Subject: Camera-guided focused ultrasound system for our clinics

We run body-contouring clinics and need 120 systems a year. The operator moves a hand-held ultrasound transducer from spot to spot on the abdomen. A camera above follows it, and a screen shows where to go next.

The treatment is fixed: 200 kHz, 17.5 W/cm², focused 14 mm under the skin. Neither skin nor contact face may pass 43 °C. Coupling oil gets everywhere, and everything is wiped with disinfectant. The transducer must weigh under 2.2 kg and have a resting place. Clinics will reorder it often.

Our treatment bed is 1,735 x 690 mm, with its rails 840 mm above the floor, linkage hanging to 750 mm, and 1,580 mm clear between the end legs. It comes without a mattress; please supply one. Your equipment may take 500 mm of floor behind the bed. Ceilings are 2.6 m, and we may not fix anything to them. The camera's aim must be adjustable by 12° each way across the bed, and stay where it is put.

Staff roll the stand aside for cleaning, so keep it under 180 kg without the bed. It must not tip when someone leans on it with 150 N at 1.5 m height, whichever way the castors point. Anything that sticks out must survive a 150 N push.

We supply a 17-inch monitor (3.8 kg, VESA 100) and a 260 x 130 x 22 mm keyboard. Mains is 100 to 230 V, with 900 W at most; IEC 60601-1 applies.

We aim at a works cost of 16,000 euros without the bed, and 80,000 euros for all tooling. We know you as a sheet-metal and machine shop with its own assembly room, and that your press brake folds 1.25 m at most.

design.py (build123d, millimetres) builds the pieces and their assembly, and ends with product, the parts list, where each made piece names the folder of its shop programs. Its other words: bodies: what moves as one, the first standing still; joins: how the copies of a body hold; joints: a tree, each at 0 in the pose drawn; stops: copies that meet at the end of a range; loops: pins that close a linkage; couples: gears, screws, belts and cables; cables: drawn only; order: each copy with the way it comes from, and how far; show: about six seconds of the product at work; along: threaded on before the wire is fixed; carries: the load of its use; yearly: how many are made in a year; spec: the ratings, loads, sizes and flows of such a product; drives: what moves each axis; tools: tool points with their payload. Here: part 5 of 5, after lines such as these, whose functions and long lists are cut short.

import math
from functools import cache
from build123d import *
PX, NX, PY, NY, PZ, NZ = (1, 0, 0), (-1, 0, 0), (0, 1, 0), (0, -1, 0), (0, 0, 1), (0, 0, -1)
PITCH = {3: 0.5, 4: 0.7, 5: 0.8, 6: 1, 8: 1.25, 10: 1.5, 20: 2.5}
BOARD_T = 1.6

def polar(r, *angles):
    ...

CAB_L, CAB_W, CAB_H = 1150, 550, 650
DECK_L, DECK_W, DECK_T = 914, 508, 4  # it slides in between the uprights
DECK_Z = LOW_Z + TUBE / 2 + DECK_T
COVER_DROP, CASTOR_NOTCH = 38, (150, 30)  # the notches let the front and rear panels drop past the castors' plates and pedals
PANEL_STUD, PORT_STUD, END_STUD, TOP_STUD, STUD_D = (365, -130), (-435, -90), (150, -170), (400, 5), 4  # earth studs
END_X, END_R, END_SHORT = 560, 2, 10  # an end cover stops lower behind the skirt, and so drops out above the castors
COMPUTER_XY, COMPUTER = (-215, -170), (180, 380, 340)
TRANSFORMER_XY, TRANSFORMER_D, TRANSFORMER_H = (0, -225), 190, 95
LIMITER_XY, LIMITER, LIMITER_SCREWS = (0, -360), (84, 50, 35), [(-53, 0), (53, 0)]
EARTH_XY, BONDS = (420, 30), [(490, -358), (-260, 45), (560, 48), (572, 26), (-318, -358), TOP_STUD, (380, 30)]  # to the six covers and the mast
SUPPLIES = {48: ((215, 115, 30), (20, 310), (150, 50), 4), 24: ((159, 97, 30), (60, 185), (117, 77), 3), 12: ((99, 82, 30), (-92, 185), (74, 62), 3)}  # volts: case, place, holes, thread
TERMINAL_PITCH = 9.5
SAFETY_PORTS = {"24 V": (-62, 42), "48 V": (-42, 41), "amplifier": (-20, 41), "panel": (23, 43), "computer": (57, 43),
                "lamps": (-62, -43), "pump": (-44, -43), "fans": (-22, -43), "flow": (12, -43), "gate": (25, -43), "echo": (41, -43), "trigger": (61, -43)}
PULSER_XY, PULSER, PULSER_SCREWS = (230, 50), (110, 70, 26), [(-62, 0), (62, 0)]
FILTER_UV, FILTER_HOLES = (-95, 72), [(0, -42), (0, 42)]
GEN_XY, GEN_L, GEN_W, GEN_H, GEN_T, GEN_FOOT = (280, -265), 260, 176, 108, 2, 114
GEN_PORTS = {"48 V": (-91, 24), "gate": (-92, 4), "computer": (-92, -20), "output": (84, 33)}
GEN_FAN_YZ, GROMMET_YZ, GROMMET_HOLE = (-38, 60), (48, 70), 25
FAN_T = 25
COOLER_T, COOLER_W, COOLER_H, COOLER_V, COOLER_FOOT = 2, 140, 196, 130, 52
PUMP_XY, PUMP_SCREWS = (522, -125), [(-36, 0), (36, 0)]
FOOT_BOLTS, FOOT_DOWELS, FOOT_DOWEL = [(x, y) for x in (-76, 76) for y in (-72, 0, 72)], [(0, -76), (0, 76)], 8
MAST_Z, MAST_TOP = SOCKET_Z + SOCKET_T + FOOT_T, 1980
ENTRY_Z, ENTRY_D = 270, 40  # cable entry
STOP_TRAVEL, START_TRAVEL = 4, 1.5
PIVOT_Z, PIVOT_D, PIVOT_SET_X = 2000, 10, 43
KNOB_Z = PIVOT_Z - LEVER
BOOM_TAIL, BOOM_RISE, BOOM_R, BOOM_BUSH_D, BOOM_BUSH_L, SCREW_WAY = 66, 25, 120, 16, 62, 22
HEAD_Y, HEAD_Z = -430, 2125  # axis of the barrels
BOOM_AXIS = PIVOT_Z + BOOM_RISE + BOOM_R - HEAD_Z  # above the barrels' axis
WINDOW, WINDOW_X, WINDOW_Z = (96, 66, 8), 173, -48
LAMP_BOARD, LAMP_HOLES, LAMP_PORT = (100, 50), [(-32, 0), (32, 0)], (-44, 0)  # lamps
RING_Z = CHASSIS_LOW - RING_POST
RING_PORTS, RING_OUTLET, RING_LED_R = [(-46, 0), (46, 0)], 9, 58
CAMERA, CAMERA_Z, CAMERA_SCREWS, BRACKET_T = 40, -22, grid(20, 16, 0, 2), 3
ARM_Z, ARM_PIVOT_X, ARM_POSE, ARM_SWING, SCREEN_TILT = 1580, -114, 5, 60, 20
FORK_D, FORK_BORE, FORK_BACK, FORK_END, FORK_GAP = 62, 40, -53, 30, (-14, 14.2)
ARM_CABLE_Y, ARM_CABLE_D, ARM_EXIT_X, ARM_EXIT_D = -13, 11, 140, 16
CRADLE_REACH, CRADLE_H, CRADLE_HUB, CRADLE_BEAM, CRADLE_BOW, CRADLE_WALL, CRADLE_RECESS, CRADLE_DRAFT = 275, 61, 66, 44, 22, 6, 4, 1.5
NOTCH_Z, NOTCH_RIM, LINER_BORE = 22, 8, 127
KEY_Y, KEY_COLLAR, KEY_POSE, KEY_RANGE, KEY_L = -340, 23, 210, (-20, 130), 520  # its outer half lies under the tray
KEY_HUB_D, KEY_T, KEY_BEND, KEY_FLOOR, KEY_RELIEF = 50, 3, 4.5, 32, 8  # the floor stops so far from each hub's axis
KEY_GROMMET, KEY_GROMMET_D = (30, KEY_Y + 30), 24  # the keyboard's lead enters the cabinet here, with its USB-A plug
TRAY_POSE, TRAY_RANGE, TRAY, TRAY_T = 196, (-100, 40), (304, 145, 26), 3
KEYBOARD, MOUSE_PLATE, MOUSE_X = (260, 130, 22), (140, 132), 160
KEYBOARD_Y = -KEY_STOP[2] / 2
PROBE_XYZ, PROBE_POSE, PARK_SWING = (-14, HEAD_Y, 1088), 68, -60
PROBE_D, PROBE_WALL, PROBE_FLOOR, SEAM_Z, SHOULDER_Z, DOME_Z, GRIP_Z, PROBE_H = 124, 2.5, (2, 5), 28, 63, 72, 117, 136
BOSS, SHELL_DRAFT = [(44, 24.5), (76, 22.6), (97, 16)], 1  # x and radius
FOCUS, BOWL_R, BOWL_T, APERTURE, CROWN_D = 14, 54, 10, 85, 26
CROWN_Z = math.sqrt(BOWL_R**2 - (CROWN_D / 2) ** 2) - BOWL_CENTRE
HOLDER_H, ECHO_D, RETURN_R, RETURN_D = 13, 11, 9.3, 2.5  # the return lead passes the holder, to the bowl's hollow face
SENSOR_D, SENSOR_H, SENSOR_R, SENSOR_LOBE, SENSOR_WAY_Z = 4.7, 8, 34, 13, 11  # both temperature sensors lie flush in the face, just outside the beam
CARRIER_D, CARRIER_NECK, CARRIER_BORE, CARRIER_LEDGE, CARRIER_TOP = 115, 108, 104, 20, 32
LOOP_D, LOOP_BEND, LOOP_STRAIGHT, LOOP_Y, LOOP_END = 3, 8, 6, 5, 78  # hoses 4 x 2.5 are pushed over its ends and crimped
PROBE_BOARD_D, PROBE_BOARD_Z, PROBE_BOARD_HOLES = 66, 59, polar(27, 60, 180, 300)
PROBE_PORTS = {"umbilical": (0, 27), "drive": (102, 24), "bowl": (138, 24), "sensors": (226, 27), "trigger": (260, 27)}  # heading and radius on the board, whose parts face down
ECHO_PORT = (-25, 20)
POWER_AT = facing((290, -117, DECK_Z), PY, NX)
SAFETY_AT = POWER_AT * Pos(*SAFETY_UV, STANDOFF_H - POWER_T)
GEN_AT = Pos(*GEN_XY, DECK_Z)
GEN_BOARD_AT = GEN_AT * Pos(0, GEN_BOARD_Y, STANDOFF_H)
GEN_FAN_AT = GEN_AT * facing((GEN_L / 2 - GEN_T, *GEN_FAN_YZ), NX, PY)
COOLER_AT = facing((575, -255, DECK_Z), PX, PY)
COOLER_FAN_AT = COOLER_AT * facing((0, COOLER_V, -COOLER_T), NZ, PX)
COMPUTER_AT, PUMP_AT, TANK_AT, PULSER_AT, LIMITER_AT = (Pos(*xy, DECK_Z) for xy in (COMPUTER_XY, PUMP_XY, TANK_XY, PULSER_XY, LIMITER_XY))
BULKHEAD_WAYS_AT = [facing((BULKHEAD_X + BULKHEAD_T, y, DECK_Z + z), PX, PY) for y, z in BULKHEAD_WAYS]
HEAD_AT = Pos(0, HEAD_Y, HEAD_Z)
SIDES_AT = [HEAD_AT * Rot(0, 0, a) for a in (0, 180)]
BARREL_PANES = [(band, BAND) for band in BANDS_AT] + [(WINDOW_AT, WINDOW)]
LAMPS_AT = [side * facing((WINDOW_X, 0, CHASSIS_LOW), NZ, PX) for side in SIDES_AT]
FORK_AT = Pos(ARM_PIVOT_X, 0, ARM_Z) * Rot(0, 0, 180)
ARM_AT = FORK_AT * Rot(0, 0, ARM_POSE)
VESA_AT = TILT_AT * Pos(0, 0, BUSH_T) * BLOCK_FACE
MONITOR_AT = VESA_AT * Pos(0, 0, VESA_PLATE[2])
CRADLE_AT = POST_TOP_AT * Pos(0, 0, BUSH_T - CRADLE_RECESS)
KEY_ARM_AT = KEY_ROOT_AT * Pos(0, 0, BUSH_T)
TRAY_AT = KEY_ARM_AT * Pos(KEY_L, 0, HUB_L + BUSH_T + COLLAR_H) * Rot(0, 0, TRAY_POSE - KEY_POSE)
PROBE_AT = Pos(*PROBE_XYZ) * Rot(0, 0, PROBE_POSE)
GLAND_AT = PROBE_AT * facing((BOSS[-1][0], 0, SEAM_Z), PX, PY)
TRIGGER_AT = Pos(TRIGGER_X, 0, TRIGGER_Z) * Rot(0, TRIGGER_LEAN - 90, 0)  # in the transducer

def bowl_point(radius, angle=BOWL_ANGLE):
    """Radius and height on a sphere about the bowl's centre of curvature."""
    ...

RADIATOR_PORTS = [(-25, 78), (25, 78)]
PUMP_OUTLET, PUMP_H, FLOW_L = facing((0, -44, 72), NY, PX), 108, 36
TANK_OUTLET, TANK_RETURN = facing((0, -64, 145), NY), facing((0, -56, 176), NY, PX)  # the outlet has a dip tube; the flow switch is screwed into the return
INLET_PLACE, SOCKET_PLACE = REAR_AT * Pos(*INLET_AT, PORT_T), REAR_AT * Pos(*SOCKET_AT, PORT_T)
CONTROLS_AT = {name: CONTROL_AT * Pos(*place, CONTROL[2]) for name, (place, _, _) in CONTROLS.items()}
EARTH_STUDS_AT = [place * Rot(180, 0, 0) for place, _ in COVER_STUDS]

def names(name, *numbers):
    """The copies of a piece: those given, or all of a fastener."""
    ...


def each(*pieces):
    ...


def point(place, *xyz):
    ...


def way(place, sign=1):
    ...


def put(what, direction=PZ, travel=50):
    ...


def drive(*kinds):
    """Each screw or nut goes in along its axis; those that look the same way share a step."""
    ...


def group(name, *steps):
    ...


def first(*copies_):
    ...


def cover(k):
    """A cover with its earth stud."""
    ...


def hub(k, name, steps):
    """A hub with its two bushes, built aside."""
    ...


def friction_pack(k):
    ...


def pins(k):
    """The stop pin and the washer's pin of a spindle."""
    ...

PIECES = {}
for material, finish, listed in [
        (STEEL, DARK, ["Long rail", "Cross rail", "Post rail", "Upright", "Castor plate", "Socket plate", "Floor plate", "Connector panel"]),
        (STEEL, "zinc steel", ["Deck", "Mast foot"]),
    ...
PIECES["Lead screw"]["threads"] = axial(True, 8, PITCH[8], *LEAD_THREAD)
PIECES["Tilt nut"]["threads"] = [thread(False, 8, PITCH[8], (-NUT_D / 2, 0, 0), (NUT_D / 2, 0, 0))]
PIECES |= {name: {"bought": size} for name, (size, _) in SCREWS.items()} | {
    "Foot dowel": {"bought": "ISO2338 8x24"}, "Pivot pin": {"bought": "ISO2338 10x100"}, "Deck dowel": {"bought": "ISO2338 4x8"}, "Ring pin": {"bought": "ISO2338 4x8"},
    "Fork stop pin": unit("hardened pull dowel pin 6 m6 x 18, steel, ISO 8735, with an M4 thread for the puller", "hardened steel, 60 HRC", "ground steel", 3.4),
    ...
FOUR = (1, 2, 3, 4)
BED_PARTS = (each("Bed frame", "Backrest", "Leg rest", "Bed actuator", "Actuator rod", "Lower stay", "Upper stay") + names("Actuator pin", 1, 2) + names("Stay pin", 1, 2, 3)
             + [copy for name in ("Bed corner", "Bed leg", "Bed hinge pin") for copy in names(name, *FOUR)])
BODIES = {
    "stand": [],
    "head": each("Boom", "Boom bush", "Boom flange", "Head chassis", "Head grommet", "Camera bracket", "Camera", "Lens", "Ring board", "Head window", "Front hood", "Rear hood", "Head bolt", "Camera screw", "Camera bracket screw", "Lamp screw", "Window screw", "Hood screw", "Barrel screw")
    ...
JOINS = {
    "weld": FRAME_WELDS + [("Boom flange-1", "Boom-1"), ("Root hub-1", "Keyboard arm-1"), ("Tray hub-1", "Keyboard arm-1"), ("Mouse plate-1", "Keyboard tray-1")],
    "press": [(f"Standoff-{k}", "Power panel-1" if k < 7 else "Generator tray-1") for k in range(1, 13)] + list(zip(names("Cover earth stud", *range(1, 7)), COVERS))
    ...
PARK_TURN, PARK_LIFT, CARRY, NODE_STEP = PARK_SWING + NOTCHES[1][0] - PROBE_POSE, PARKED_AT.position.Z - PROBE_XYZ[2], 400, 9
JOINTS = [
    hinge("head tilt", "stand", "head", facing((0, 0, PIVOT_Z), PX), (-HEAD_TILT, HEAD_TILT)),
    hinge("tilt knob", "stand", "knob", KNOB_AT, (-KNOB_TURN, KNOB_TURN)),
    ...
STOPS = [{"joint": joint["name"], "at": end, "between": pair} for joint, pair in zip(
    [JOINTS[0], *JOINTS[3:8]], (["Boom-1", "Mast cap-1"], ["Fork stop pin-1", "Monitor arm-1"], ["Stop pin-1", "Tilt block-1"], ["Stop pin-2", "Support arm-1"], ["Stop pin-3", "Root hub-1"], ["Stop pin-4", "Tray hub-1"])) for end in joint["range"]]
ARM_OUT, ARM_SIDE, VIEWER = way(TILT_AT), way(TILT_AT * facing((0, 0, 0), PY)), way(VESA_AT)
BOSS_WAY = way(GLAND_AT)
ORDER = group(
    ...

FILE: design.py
    [step for k in (1, 2, 4, 5) for step in (group(f"cover {k}", cover(k)), {"put": [f"@cover {k}"], "path": [[0, 0, END_SHORT * (k > 3) - COVER_DROP], [120 * v for v in way(EARTH_STUDS_AT[k - 1], -1)]]})],
    drive("Front cover screw", "Rear cover screw"), put("Bottle holder", PX), drive("Bottle holder screw"),
    group("controls", first("Control panel-1"), put(each("Stop switch", "Stop button"), NY), put(each("Start switch", "Start button"), NY), put(each("Pilot lamp", "Pilot lamp lens"), NY), put("Dimmer", PY),
          put(each("Stop switch nut", "Start switch nut", "Pilot lamp nut"), PY), put("Dimmer nut", NY), put("Dimmer knob", NY)),
    put("@controls", NY), drive("Control panel screw"),
    group("boom", first("Boom-1"), put("Boom flange", NY), put("Boom bush", PX, 70)),
    group("hinge", first("Mast cap-1"), put("@boom", PZ, 100), put("Pivot pin", NX, 110), drive("Pivot set screw"), put("Tilt nut", PX, 100)),
    put("@hinge", PZ, 100), drive("Cap screw"),
    group("lead screw", first("Knob plate-1"), put("Knob bush", NY), put("Lead screw", NY, 90), put("Set collar", PY, 80), put("Collar pin", PX, 20)),
    put("@lead screw", NY, 90), drive("Knob plate screw"), put(each("Star knob", "Star knob cap"), NY), put("Knob pin", PX),
    group("chassis", first("Head chassis-1"), put("Head grommet", PZ, 10), put(names("Lamp heat sink", 1, 2)), put(names("Lamp board", 1, 2), NZ), drive("Lamp screw"), put(names("Ring board spacer", *FOUR), NZ)),
    group("front hood", first("Front hood-1"), put(names("Hood post", 1, 2), PY, 60)), group("rear hood", first("Rear hood-1"), put(names("Hood post", 3, 4), NY, 60)),
    put("@rear hood", NY, 120), put("@chassis", NY, 120), drive("Head bolt"),
    group("camera", first("Camera bracket-1"), put("Camera", NX), drive("Camera screw")), {"put": ["@camera"], "path": [[0, 0, 49], [0, -120, 0]]}, drive("Camera bracket screw"),
    {"put": ["Ring board-1"], "path": [[0, 0, -0.5], [0, -200, 0]]}, put(names("Window spacer", *FOUR), NZ, 70),
    {"put": ["Head window-1"], "path": [[0, 0, -0.5], [0, -200, 0]]}, put("Window screw", NZ, 70), put("Lens", NZ, 130), put("@front hood", NY, 120), drive("Hood screw"),
    [step for k, side in zip((1, 2), SIDES_AT) for step in (
        group(f"barrel {k}", first(f"Lamp barrel-{k}"), [{"put": [copy], "path": [[6 * v for v in way(side * place, -1)], [220 * (3 - 2 * k), 0, 0]]}
                                                          for copy, (place, _) in zip(names("Light strip", 2 * k - 1, 2 * k) + names("Diffuser", k), BARREL_PANES)],
              put(names("Barrel cap", k), (3 - 2 * k, 0, 0))), put(f"@barrel {k}", (3 - 2 * k, 0, 0), 220))],
    drive("Barrel screw"),
    group("monitor arm", first("Monitor arm-1"), put(names("Fork bush", 1), NZ), put(names("Fork bush", 2)), put("Plug spindle", ARM_OUT), put("Cross pin", ARM_SIDE), put("Cable bush", way(VESA_AT, -1), 10), pins(1)),
    group("pressure ring", first("Pressure ring-1"), put("Ring pin", PX, 15)),
    group("fork", first("Arm plate-1"), put("Arm plate grommet", NX, 20), put("Monitor fork", NX), drive("Fork screw"), put("@monitor arm", ARM_OUT, 70), put("Fork stop pin", NZ),
          put("@pressure ring"), [put(names("Fork spring", k)) for k in (1, 2)], put("Shoulder screw", PZ, 70), put("Fork cap", PZ, 20)),
    put("@fork", NX), drive("Arm plate screw"),
    hub(1, "tilt block", [first("Tilt block-1"), put("Monitor plate", VIEWER), *drive("Block screw")]), put("@tilt block", ARM_OUT, 70), friction_pack(1),
    put(each("Monitor", "Screen"), VIEWER), drive("Monitor screw"),
    hub(2, "cradle", [first("Support arm-1"), put("Cradle liner", PZ, 70)]), put("@cradle", PZ, 70), friction_pack(2), put("Card holder", PX), drive("Card holder screw"),
    group("tray", first("Keyboard tray-1"), put("Mouse plate", NZ), put("Tray spindle", NZ), pins(4), drive("Tray screw"), put("Keyboard"), put(each("Left cheek", "Right cheek", "Keyboard stop")),
          drive("Cheek screw", "Keyboard stop screw")),
    group("keyboard channel", first("Keyboard arm-1"), put(each("Root hub", "Tray hub"), PZ, 70)),
    hub(3, "keyboard arm", [first("@keyboard channel"), put(names("Pivot bush", 7)), put(names("Pivot bush", 8), NZ), put("@tray", PZ, 70), *friction_pack(4)]), put("@keyboard arm", PZ, 70), friction_pack(3),
    put(BED_PARTS, NY, 900), group("mattress", first("Mattress core-1"), put("Mattress cover", PZ, 100)), put("@mattress", PZ, 100), put(each("Pillow", "Abdomen phantom"), PZ, 100),
    group("carrier", first("Carrier ring-1"), put("Cooling loop")),
    group("cartridge", first("@carrier"), put("Bowl seat"), put("Focusing bowl"), put("Sensor holder"), put("Echo sensor")),
    group("upper shell", first("Upper shell-1"), put(names("Rim insert", *FOUR), PZ, 10), put("Trigger", way(PROBE_AT * TRIGGER_AT)), put("Transducer board", NZ), drive("Transducer board screw"), put("Top rim"), drive("Rim screw"), put("Target disc")),
    group("gland", first("Gland-1"), put("Gland nut", [-v for v in BOSS_WAY], 12)),
    # The upper shell is held beside the lower while the leads, which have service loops, are plugged into its board.
    group("transducer", first("Lower shell-1"), put(each("Infrared sensor", "Thermocouple")), put("@cartridge"), {"put": ["Coupling body-1"], "in_place": "poured"},
          put("Shell gasket"), put("@gland"), put("@upper shell"), drive("Shell screw"), put(names("Well plug", 1, 2, 3), NZ, 20)),
    put("@transducer", PZ, 100), put("Umbilical plug", PY),
)["steps"]


def cable(d, finish, *route):
    """The route: corners, each on the body named last before it. They are rounded at four diameters, or wider where a radius follows."""
    corners, body = [], "stand"
    for item in route:
        if isinstance(item, str):
            body = item
        elif isinstance(item, (int, float)):
            corners[-1][2] = item
        else:
            corners.append([body, item.position if isinstance(item, Location) else Vector(item), 4 * d])
    legs = [b[1] - a[1] for a, b in zip(corners, corners[1:])]
    cuts = [0, *(c[2] * math.tan(math.radians(a.get_angle(b)) / 2) for c, a, b in zip(corners[1:], legs, legs[1:])), 0]
    room = [min(1, 0.97 * leg.length / max(a + b, 1)) for leg, a, b in zip(legs, cuts, cuts[1:])]
    through = [(*corners[0][:2], legs[0])]
    for k, (body, corner, _) in enumerate(corners[1:-1]):
        a, b = legs[k].normalized(), legs[k + 1].normalized()
        cut = cuts[k + 1] * min(room[k], room[k + 1])
        through += [(body, corner - a * cut, a), (body, corner + b * cut, b)] if cut > 1 else [(body, corner, a)]
    through.append((*corners[-1][:2], legs[-1]))
    return {"d": d, "finish": finish, "through": [[body, [round(v, 2) for v in p], [round(v, 4) for v in leg.normalized()]] for body, p, leg in through]}


def local(place, *points):
    return [place * Pos(*p) for p in points]


def out(place, lane):
    """From a terminal on the power panel straight out to a lane behind it."""
    x, _, z = place.position
    return [place, (x, lane, z)]


def safety(port, lane):
    return out(SAFETY_AT * Pos(*SAFETY_PORTS[port], BOARD_T), lane)


def supply(volts, terminal, lane):
    (length, _, height), (u, v), _, _ = SUPPLIES[volts]
    return out(POWER_AT * Pos(u + length / 2 - 8.5, v + terminal * TERMINAL_PITCH, height / 2), lane)


def winding(angle, z):
    (x, y), = polar(71, angle)
    return local(Pos(*TRANSFORMER_XY), (x, y, DECK_Z + TRANSFORMER_H - 2), (x, y, z))


def computer(z, lane):
    return local(COMPUTER_AT, (30, COMPUTER[1] / 2, z - DECK_Z), (30, lane - COMPUTER_XY[1], z - DECK_Z))


def into_generator(port, x, y, z):
    """Through the near grommet, at y and z off its middle."""
    (u, v), (gy, gz) = GEN_PORTS[port], GROMMET_YZ
    return [*local(GEN_AT, (x - GEN_XY[0], gy + y, gz + z), (u, gy + y, gz + z)), GEN_BOARD_AT * Pos(u, v, BOARD_T)]


def into_mast(x, z, y):
    return [(x, -95, ENTRY_Z + z), (x, y, ENTRY_Z + z)]


def to_socket(x, z):
    return local(SOCKET_PLACE, (x, z, -90), (x, z, -30))


def up_boom(x):
    return [(x, BOOM_LANE, PIVOT_Z - 300), "head", (x, BOOM_LANE, PIVOT_Z - BOOM_TAIL), (x, BOOM_LANE, HEAD_Z + BOOM_Z), BOOM_R + BOOM_LANE]


def to_monitor(z, socket_x):
    return [(-8, 0, ARM_Z + z), *local(FORK_AT, (FORK_BACK, 0, z)), "monitor arm", *local(ARM_AT, (-24, ARM_CABLE_Y, z), (60, ARM_CABLE_Y, z), (100, 4, z), (ARM_EXIT_X, 4, z), (ARM_EXIT_X, -60, z)),
            "monitor", *local(MONITOR_AT, (socket_x + 130, -130, -60), (socket_x, -212, -20), (socket_x, -212, 22), (socket_x, -191, 22))]


def behind(control, depth, x):
    return local(CONTROLS_AT[control], (x, 0, -depth), (x, 0, -45))


def in_probe(d, finish, *points):
    return cable(d, finish, "transducer", *local(PROBE_AT, *points))


def around(radius, z, *headings):
    return [(x, y, z) for x, y in polar(radius, *headings)]


def plugged(heading, radius, z):
    """A lead's end, from outside into a plug of the transducer board; the heading is the board's own."""
    return [*around(radius + 14, z, -heading), *around(radius + 4, PROBE_BOARD_Z - 2, -heading), *around(radius, PROBE_BOARD_Z, -heading)]


def through_bulkhead(k, y, z, before=30, behind=25):
    return local(BULKHEAD_WAYS_AT[k], (y, z, -before), (y, z, behind))


def pulser(x, z):
    return local(PULSER_AT, (x, 0, PULSER[2]), (x, 0, z - DECK_Z))


BLACK, LIGHT, RED, EARTH, HOSE = "black rubber", "grey plastic", "red plastic", "#9bb52e plastic", "#7fb2d9 plastic"
MAINS, OUTPUT, BOOM_LANE = -2, 2, 11.5
BOOM_Z = BOOM_AXIS + BOOM_LANE
FILTER_AT, STUD_TOP = POWER_AT * Pos(*FILTER_UV, 30), DECK_Z - DECK_T + 16
RADIATOR_AT = COOLER_AT * Pos(0, COOLER_V, 0)
BOWL_PAD, RETURN_PAD = bowl_point(BOWL_R + BOWL_T, 21), bowl_point(BOWL_R, 19)
SENSOR_GAP = (CARRIER_D + PROBE_D) / 4 - PROBE_WALL / 2 - 0.15
KEY_LEAD, KEY_LEAD_X = [(KEYBOARD_Y - KEYBOARD[1] / 2, 20), (-92, 20), (-92, -9), (-50, -9)], (KEY_HUB_D / 2 + KEY_FLOOR) / 2

# Rails:
#   230 V, 4 A    inlet (switch, two fuses), filter, inrush limiter, isolation transformer; it feeds the three supplies and the computer, all in the dry bay
#   48 V, 7.3 A   amplifier supply, fuse and two relays on the safety board, generator board with its own 12 V and 200 kHz oscillator;
#                 a blocking capacitor and a 4 kV output transformer leave coax and bowl floating, with neither pole on earth or on the ring
#                 it gives up to 78 W in bursts of 30%, and the computer holds it at the 67 W that make 17.5 W/cm2 in the focus
#   24 V, 6.5 A   control supply, safety board; it feeds the relays' coils, both fans, the pump, the panel, the lamps, the echo pulser, and by a 12 V regulator the timers and the transducer board
#   12 V, 4.2 A   monitor supply, monitor
# The start button pulls in the first relay, which runs the pump and charges the amplifier through 47 ohms. When coolant comes back to the tank, the flow switch pulls in
# the second, which bridges the resistor and holds the first. Each of the stop button's two contacts drops one relay; a stop or a lost flow cuts the 48 V, the gate and the pump.
# The trigger starts a one-second timer and the burst timer, which gate the generator. They run only while the second relay is in, face and skin are under 41 C,
# the echo pulser finds contact, and the computer keeps toggling its permit line. The computer reads both temperatures, the echo, the gate and the switched 48 V.
# Earth: from the inlet to a stud on the deck; from the deck a lead of its own to each of the six covers and to the mast. The arms and the head carry 24 V at most.
# Each lead has a plug at both ends, and no two plugs of a board that carry different things are alike. Camera and monitor take coax with 1.0/2.3 plugs; these, the monitor's
# supply plug and the lamps' are 7 across at most, and pass the arm's and the boom's ways beside the other lead. The plugs are not drawn
CABLES = [
    cable(7, BLACK, *local(INLET_PLACE, (0, 6, -24), (0, 6, -70)), *out(FILTER_AT * Pos(0, 15), 0)[::-1]),
    cable(7, BLACK, *out(FILTER_AT * Pos(0, -20), -52), (108, -52, 233), (108, -290, 233), *local(LIMITER_AT, (108, 0, 22), (LIMITER[0] / 2, 0, 22))),
    cable(7, BLACK, *local(LIMITER_AT, (-30, 0, LIMITER[2]), (-30, 0, 320 - DECK_Z)), *winding(245, 320)[::-1]),
    cable(3, EARTH, *local(INLET_PLACE, (0, -16, -24), (0, -16, -45)), (*EARTH_XY, 246), (*EARTH_XY, STUD_TOP)),
    *[cable(3, EARTH, *local(stud, (0, 0, 12), (0, 0, 34)), (*bond, stud.position.Z), (*bond, DECK_Z + 4)) for stud, bond in zip(EARTH_STUDS_AT[:-1], BONDS)],

    cable(3, EARTH, *local(EARTH_STUDS_AT[-1], (0, 0, 12), (0, 0, 34), (-40, 0, 160), (-40, 0, 340)), (*TOP_STUD, DECK_Z + 40), (*TOP_STUD, DECK_Z + 4)),
    cable(3, EARTH, (*BONDS[-1], DECK_Z + 4), (*BONDS[-1], 222), (130, FOOT_BOLTS[-1][1] + 12, 245), (*FOOT_BOLTS[-1], 245), (*FOOT_BOLTS[-1], MAST_Z + 10)),
    cable(6, BLACK, *winding(0, 472), (122, -65, 472), *supply(48, MAINS, -65)[::-1]),
    cable(6, BLACK, *winding(15, 335), (108, -68, 347), *supply(24, MAINS, -68)[::-1]),
    cable(6, BLACK, *winding(30, 360), (92, -56, 360), *supply(12, MAINS, -56)[::-1]),
    cable(6, BLACK, *winding(180, 330), (-95, 60, 330), *computer(330, 60)[::-1]),
    cable(5, RED, *supply(48, OUTPUT, -70), (282, -70, 510), *safety("48 V", -70)[::-1]),
    cable(4, RED, *supply(24, OUTPUT, -78), (300, -78, 385), *safety("24 V", -78)[::-1]),
    cable(5, RED, *safety("amplifier", -40), (128, -40, 275), *into_generator("48 V", 128, 4, 3)),
    cable(4, LIGHT, *safety("gate", -30), (122, -30, 210), *into_generator("gate", 122, -4, 3)),
    cable(4, LIGHT, *computer(400, 70), (114, 70, 400), (114, -217, 400), *into_generator("computer", 114, 0, -4)),
    cable(5, LIGHT, *computer(420, 78), (185, 78, 420), *safety("computer", 40)[::-1]),
    cable(3, RED, *safety("pump", -68), (410, -68, 211), *through_bulkhead(0, -4, -3, 39), (482, -100, 300), (482, PUMP_XY[1], 211), PUMP_AT * Pos(-24, 0, 29)),
    cable(3, RED, *safety("fans", -60), (402, -60, 218), *through_bulkhead(0, 0, 4, 47, 17), (466, -198, 348), COOLER_FAN_AT * Pos(57, 36, FAN_T)),
    cable(3, RED, *safety("fans", -50), (134, -50, 204), *local(GEN_AT, (-146, 53, 66), (80, 53, 66), (80, -1, 80)), GEN_FAN_AT * Pos(37, -20, FAN_T)),
    cable(3, LIGHT, *safety("flow", -45), (418, -45, 211), *through_bulkhead(0, 4, -3, 31), (490, -86, 358), TANK_AT * TANK_RETURN * Pos(-9, 0, 15)),
    cable(6, BLACK, GEN_BOARD_AT * Pos(*GEN_PORTS["output"], BOARD_T), *local(GEN_AT, (GEN_PORTS["output"][0], 48, 70), (154, 48, 70)), (410, -217, 580), *through_bulkhead(1, -4, 0, 39, 45), *to_socket(7, -7)),
    cable(5, LIGHT, *safety("trigger", -14), (190, -36, 584), *through_bulkhead(1, 4, 4, 30, 45), *to_socket(7, 7)),
    cable(3, BLACK, *pulser(-35, 576), *through_bulkhead(1, 4, -4, 60, 40), *to_socket(12, 0)),
    cable(4, RED, *safety("echo", -2), (205, 8, 240), *pulser(-15, 240)[::-1]),
    cable(4, LIGHT, *computer(380, 86), (250, 86, 380), *pulser(20, 340)[::-1]),
    cable(8, HOSE, *local(TANK_AT * TANK_OUTLET, (0, 0, 0), (0, 0, 46)), PUMP_AT * Pos(0, 0, PUMP_H)),
    cable(8, HOSE, *local(PUMP_AT * PUMP_OUTLET, (0, 0, 0), (0, 0, 40)), (484, -209, 300), (484, -209, 515), *to_socket(-7, -7)),
    cable(8, HOSE, *to_socket(-7, 7)[::-1], (522, -280, 545), *local(RADIATOR_AT, (*RADIATOR_PORTS[0], -55), (*RADIATOR_PORTS[0], -20))),
    cable(8, HOSE, *local(RADIATOR_AT, (*RADIATOR_PORTS[1], -20), (*RADIATOR_PORTS[1], -55)), *local(TANK_AT * TANK_RETURN, (0, 0, FLOW_L + 45), (0, 0, FLOW_L))),
    cable(6, LIGHT, *safety("panel", -22), (135, -22, 296), (80, -95, 262), *into_mast(0, -10, -4), *behind("stop", 28, 0)[::-1]),
    *[cable(1.4, LIGHT, *behind("stop", 28, x + lead), *behind(control, depth, lead)[::-1])
      for control, depth, x, leads in (("dimmer", 13, -4.5, (-1.8, 0, 1.8)), ("start", 18, 0.5, (-1, 1)), ("lamp", 18, 5, (-1, 1))) for lead in leads],
    cable(3.5, BLACK, *supply(12, OUTPUT, -32), (130, -32, 385), (80, -95, 330), *into_mast(-3, 11, -14), (-8, 0, ARM_Z - 200), *to_monitor(-2, -82)),
    cable(4, BLACK, *computer(440, 50), (-85, 50, 440), (-85, -95, 440), *into_mast(-9, 6, 0), (-8, 6, ARM_Z - 200), *to_monitor(2, -62)),
    cable(4, LIGHT, *computer(460, 50), (-75, 50, 460), (-75, -95, 460), *into_mast(12, 0, BOOM_LANE), *up_boom(10), *local(HEAD_AT, (10, -5, BOOM_Z), (10, -5, CAMERA_Z + CAMERA))),
    cable(4, RED, *safety("lamps", -6), (140, -6, 222), (75, -95, 250), *into_mast(-12, -3, BOOM_LANE), *up_boom(-10), *local(HEAD_AT, (-10, 22, BOOM_Z), (*RING_PORTS[0], BOOM_Z), (*RING_PORTS[0], RING_Z))),
    *[cable(2.5, RED, "head", *local(side, (RING_PORTS[1][0], RING_OUTLET, RING_Z), (RING_PORTS[1][0], RING_OUTLET, -41), (WINDOW_X + LAMP_PORT[0], 0, -41)), lamp * Pos(*LAMP_PORT, BOARD_T)) for side, lamp in zip(SIDES_AT, LAMPS_AT)],
    # the keyboard's lead passes under the tray, lies in the arm's channel, and leaves it beside the hub with a loop for the swing
    cable(3.5, LIGHT, "tray", *local(TRAY_AT, *[(0, y, z) for y, z in KEY_LEAD]), "keyboard arm", *local(KEY_ARM_AT, (KEY_L - 80, 0, 44), (KEY_L - 130, 0, 14), (120, 0, 18), (KEY_LEAD_X, 0, 34), (KEY_LEAD_X, 0, -14), (110, 10, -16)),
          "stand", (-70, -350, CAB_H + 4), (-40, -270, CAB_H + 4), (*KEY_GROMMET, CAB_H + 18), (*KEY_GROMMET, 560), (-65, -200, 560), (-65, 50, 480), *computer(480, 50)[::-1]),
    cable(12, "#5d5f63 rubber", "transducer", *local(GLAND_AT, (0, 0, 0), (0, 0, 130)), 100, "stand", (210, -50, 1040), 120, (300, 200, 700), 150, (330, 290, 180), 100, *local(SOCKET_PLACE, (0, -340, 230)), 90, *local(SOCKET_PLACE, (0, 0, 230)), 100, SOCKET_PLACE * Pos(0, 0, 85)),
    *[in_probe(4, HOSE, (BOSS[-1][0], s * 2.5, SEAM_Z - 2), (88, s * 2.5, SEAM_Z - 2), (82, s * LOOP_Y, CARRIER_LEDGE + LOOP_D / 2), (LOOP_END, s * LOOP_Y, CARRIER_LEDGE + LOOP_D / 2)) for s in (-1, 1)],
    # from the umbilical: the signals with the echo's coax, and the drive's coax
    in_probe(3, LIGHT, (BOSS[-1][0], 1.6, SEAM_Z + 3), (72, 2, SEAM_Z + 3), *around(52, 42, 12, 45, 80), *around(46, 50, 90, 60, 30), *plugged(*PROBE_PORTS["umbilical"], 54)),
    in_probe(2.5, BLACK, (BOSS[-1][0], -1.6, SEAM_Z + 3), (72, -2, SEAM_Z + 3), *around(52, 42, -12, -45, -78), *plugged(*PROBE_PORTS["drive"], 52)),
    # to the bowl: one lead is soldered to its back, the other passes the holder and is soldered to its hollow face
    in_probe(1.5, RED, *around(BOWL_PAD[0], BOWL_PAD[1], 100), *around(BOWL_PAD[0] + 2, BOWL_PAD[1] + 4, 104), *around(40, 47, 125, 160, 195), *plugged(PROBE_PORTS["bowl"][0] + 4, PROBE_PORTS["bowl"][1], 52)),
    in_probe(1.5, BLACK, (0, *RETURN_PAD), (0, RETURN_PAD[0] - 1, CROWN_Z - 4), (0, RETURN_R, CROWN_Z - 4), (0, RETURN_R, CROWN_Z + HOLDER_H + 3), *around(26, 52, 110), *around(43, 45, 128, 160, 197),
             *plugged(PROBE_PORTS["bowl"][0] - 4, PROBE_PORTS["bowl"][1], 50)),
    # the temperature sensors' pairs leave through the ring and rise between it and the shell
    *[in_probe(1, LIGHT, *[(0, s * r, z) for r, z in ((SENSOR_R, SENSOR_H), (SENSOR_R, SENSOR_WAY_Z), (SENSOR_GAP, SENSOR_WAY_Z), (SENSOR_GAP, 30), (55.5, 37))], *around(53, 37, *loop),
               *plugged(PROBE_PORTS["sensors"][0] + s * 2, PROBE_PORTS["sensors"][1], 52)) for s, loop in ((1, (110, 135, 160)), (-1, (245, 215, 185, 160)))],
    in_probe(1.2, BLACK, (0, 0, CROWN_Z + 14), (0, 0, 55.5), *around(22, 53, -50), *around(38, 48, -50, -20, 15), *around(30, 53, -ECHO_PORT[0]), *around(ECHO_PORT[1], PROBE_BOARD_Z, -ECHO_PORT[0])),
    *[in_probe(1, LIGHT, *[point(TRIGGER_AT, 0, lead, z) for z in (-14, -20)], *around(48 + lead, 54, 155, 125), *plugged(PROBE_PORTS["trigger"][0] + lead, PROBE_PORTS["trigger"][1], 54)) for lead in (-1.2, 1.2)],
]

HAND = 150  # newtons
SHOW = [
    {"light": True, "move": {"start": START_TRAVEL, "tilt knob": 2400, "keyboard swivel": 270 - KEY_POSE, "tray swivel": 180 - TRAY_POSE - (270 - KEY_POSE)}, "seconds": 1},
    {"move": {"start": 0, "tilt knob": 0, "monitor swivel": 35, "monitor tilt": 12}, "seconds": 1},
    *[{"move": {"transducer.turn": k * NODE_STEP}, "seconds": 0.5} for k in (1, 0, -1)],
    {"move": {"transducer.slide": CARRY, "monitor swivel": 0, "monitor tilt": 0}, "seconds": 0.9},
    {"move": {"transducer.turn": PARK_TURN, "support swivel": PARK_SWING}, "seconds": 1},
    {"move": {"transducer.slide": PARK_LIFT + 0.2}, "seconds": 0.6},
]

product = {
    "name": "Camera-guided focused ultrasound system",
    "yearly": 120,
    "pieces": PIECES,
    "bodies": BODIES,
    "joins": [[*pair, kind] for kind, pairs in JOINS.items() for pair in pairs],
    "joints": JOINTS,
    "drives": [],  # no axis has a motor: the camera guides the operator's hand
    "tools": [{"on": "Support arm-1", "at": point(CRADLE_AT, CRADLE_REACH, 0, NOTCH_Z), "payload_kg": 1.85}],
    "stops": STOPS,
    "couples": [{"follows": "tilt nut", "drive": "tilt knob", "ratio": PITCH[8] / 360, "between": ["Tilt nut-1", "Lead screw-1"]}],
    "loops": [{"between": ["head", "tilt nut"], "type": "slot", "at": [0, 0, KNOB_Z], "axis": list(PX), "along": list(PZ)}],
    "cables": CABLES,
    "order": ORDER,
    "show": SHOW,
    "carries": [{"on": ["Cradle liner-1"], "newtons": 60}, {"on": ["Keyboard tray-1"], "newtons": 40}],
    "spec": {
        "size": [None, None, 2200],
        "grams": 166000 + 1850 + 28000,
        "volts": 230, "watts": 900,
        "loads": [*[{"joint": joint["name"], "newtons": HAND} for joint in JOINTS[3:8]],
                  *[{"on": copy, "newtons": HAND, "way": list(NZ)} for copy in ("Mouse plate-1", "Support arm-1", "Monitor-1", "Front hood-1")]],
        "mates": [["Monitor plate-1", "VESA 100"]],
        "flows": [{"of": "water", "bar": 1, "bore": 1.8, **{mouth: point(PROBE_AT, LOOP_END - 1, s * LOOP_Y, CARRIER_LEDGE + LOOP_D / 2) for mouth, s in (("in", 1), ("out", -1))}}],
    },
}
